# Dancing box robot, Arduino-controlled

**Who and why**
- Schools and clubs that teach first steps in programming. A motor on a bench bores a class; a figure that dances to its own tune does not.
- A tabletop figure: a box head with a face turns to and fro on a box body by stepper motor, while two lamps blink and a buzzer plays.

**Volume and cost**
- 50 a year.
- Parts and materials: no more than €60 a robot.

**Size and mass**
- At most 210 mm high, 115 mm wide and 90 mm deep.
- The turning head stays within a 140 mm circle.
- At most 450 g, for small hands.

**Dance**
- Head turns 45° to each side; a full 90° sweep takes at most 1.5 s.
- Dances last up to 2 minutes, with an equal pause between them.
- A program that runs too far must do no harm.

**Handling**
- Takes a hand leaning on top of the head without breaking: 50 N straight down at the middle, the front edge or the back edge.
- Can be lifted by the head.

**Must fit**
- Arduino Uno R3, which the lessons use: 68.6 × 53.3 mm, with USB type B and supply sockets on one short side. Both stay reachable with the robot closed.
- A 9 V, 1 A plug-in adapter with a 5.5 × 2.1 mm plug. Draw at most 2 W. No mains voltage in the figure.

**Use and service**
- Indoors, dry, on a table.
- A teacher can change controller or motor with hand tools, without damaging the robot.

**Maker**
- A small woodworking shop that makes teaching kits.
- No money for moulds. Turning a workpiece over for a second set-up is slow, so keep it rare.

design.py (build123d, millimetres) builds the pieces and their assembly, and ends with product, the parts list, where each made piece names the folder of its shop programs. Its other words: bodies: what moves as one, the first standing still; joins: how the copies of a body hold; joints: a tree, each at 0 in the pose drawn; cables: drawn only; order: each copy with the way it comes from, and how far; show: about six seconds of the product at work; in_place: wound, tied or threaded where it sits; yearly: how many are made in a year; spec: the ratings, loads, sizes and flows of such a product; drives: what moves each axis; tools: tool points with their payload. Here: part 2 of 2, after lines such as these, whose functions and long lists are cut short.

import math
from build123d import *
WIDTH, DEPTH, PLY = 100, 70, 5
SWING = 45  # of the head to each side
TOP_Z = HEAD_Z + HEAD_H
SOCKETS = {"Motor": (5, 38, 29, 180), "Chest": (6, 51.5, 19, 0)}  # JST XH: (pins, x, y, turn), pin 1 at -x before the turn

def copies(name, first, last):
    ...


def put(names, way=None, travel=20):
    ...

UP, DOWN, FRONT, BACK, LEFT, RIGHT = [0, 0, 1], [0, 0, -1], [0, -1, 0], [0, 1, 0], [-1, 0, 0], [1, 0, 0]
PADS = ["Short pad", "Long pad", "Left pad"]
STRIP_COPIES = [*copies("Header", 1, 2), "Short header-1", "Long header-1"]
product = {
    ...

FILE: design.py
    "order": [
        put("Lower shelf-1"),
        put(copies("Base side", 1, 2), DOWN),
        put("Base front-1", FRONT),
        put("Base back-1", BACK),
        put(copies("Heel", 1, 2), BACK),
        put(["Port side-1", "Middle side-1"], UP),
        {"group": "chest", "steps": [
            put("Middle front-1"), put(["Green LED-1", "Red LED-1"], BACK), put("Buzzer-1", FRONT), {"put": ["Glue bead-1"], "in_place": "poured"}]},
        put("@chest", FRONT),
        put("Upper shelf-1", UP),
        put(copies("Lid block", 1, 2), UP),
        put(copies("Corner block", 1, 2), BACK),
        {"group": "driver", "steps": [put("Driver board-1"), put([f"{name} socket-1" for name in SOCKETS], UP), put(STRIP_COPIES, DOWN)]},
        {"group": "controller", "steps": [
            put("Controller-1"), put("Supply jack-1", UP), put(copies("Standoff", 1, 4), DOWN), put(copies("Controller screw", 1, 4), UP), put("@driver", UP)]},
        {"put": ["@controller"], "path": [[4.5, 0, 0], [0, DEPTH, 0]]},  # in from the back, then left into the USB window
        put(copies("Shelf screw", 1, 4), DOWN, 40),
        put([f"{name} plug-1" for name in SOCKETS], UP),
        {"group": "head", "steps": [
            put("Head floor-1"), put(copies("Insert", 1, 3), UP), put("Hub-1", DOWN), put(copies("Hub screw", 1, 2), DOWN),
            put(copies("Head side", 1, 2), UP), put("Head face-1", FRONT), put("Head face-2", BACK), put("Head top-1", UP), put("Eyes-1", FRONT)]},
        {"group": "lid", "steps": [
            put("Deck-1"), put([f"{name}-1" for name in PADS], UP), put(copies("Stop screw", 1, 4), DOWN), put(copies("Stop nut", 1, 4), UP),
            put(copies("Upper side", 1, 2), DOWN), put("Upper front-1", FRONT),
            put(copies("Motor screw", 1, 2), DOWN, 35), put(copies("Ear spacer", 1, 2), UP),
            put(["Stepper case-1", "Stepper cap-1", "Stepper shaft-1"], UP, 30),
            put(copies("Ear washer", 1, 2), UP), put(copies("Ear nut", 1, 2), UP),
            put("@head", UP),  # with the shaft's flats lying across the deck; it drops on to the nuts
            put("Keeper sleeve-1", DOWN, 40), put("Keeper washer-1", DOWN, 30), put("Keeper screw-1", DOWN, 45)]},
        put("@lid", UP, 25),
        put("Lid screw-1", LEFT),
        put("Lid screw-2", RIGHT),
        put("Rear cover-1", BACK),
        put(copies("Cover screw", 1, 2), BACK),
    ],
    "show": [
        {"light": True, "seconds": 0.4},
        {"move": {"neck": SWING}, "seconds": 1},
        {"move": {"neck": -SWING}, "seconds": 2},
        {"move": {"neck": SWING / 3}, "seconds": 1.4},
        {"move": {"neck": -SWING / 3}, "seconds": 0.7},
        {"move": {"neck": 0}, "seconds": 0.4},
    ],
    "spec": {
        "size": [WIDTH, None, TOP_Z + PLY],
        "grams": 360,
        "volts": 9,
        "watts": 2,
        # a hand that leans on the head: on its front edge, its middle or its back edge
        "loads": [{"on": "Head top-1", "newtons": 50, "way": DOWN, "at": [0, y, TOP_Z + PLY]} for y in (-DEPTH / 2, 0, DEPTH / 2)],
        "work": [{"drive": "neck", "by": "motor", "out": "neck", "travel": 2 * SWING, "newtons": 15, "rated": 30}],  # N mm, to slide the head on its nuts and bring it up to speed
    },
}
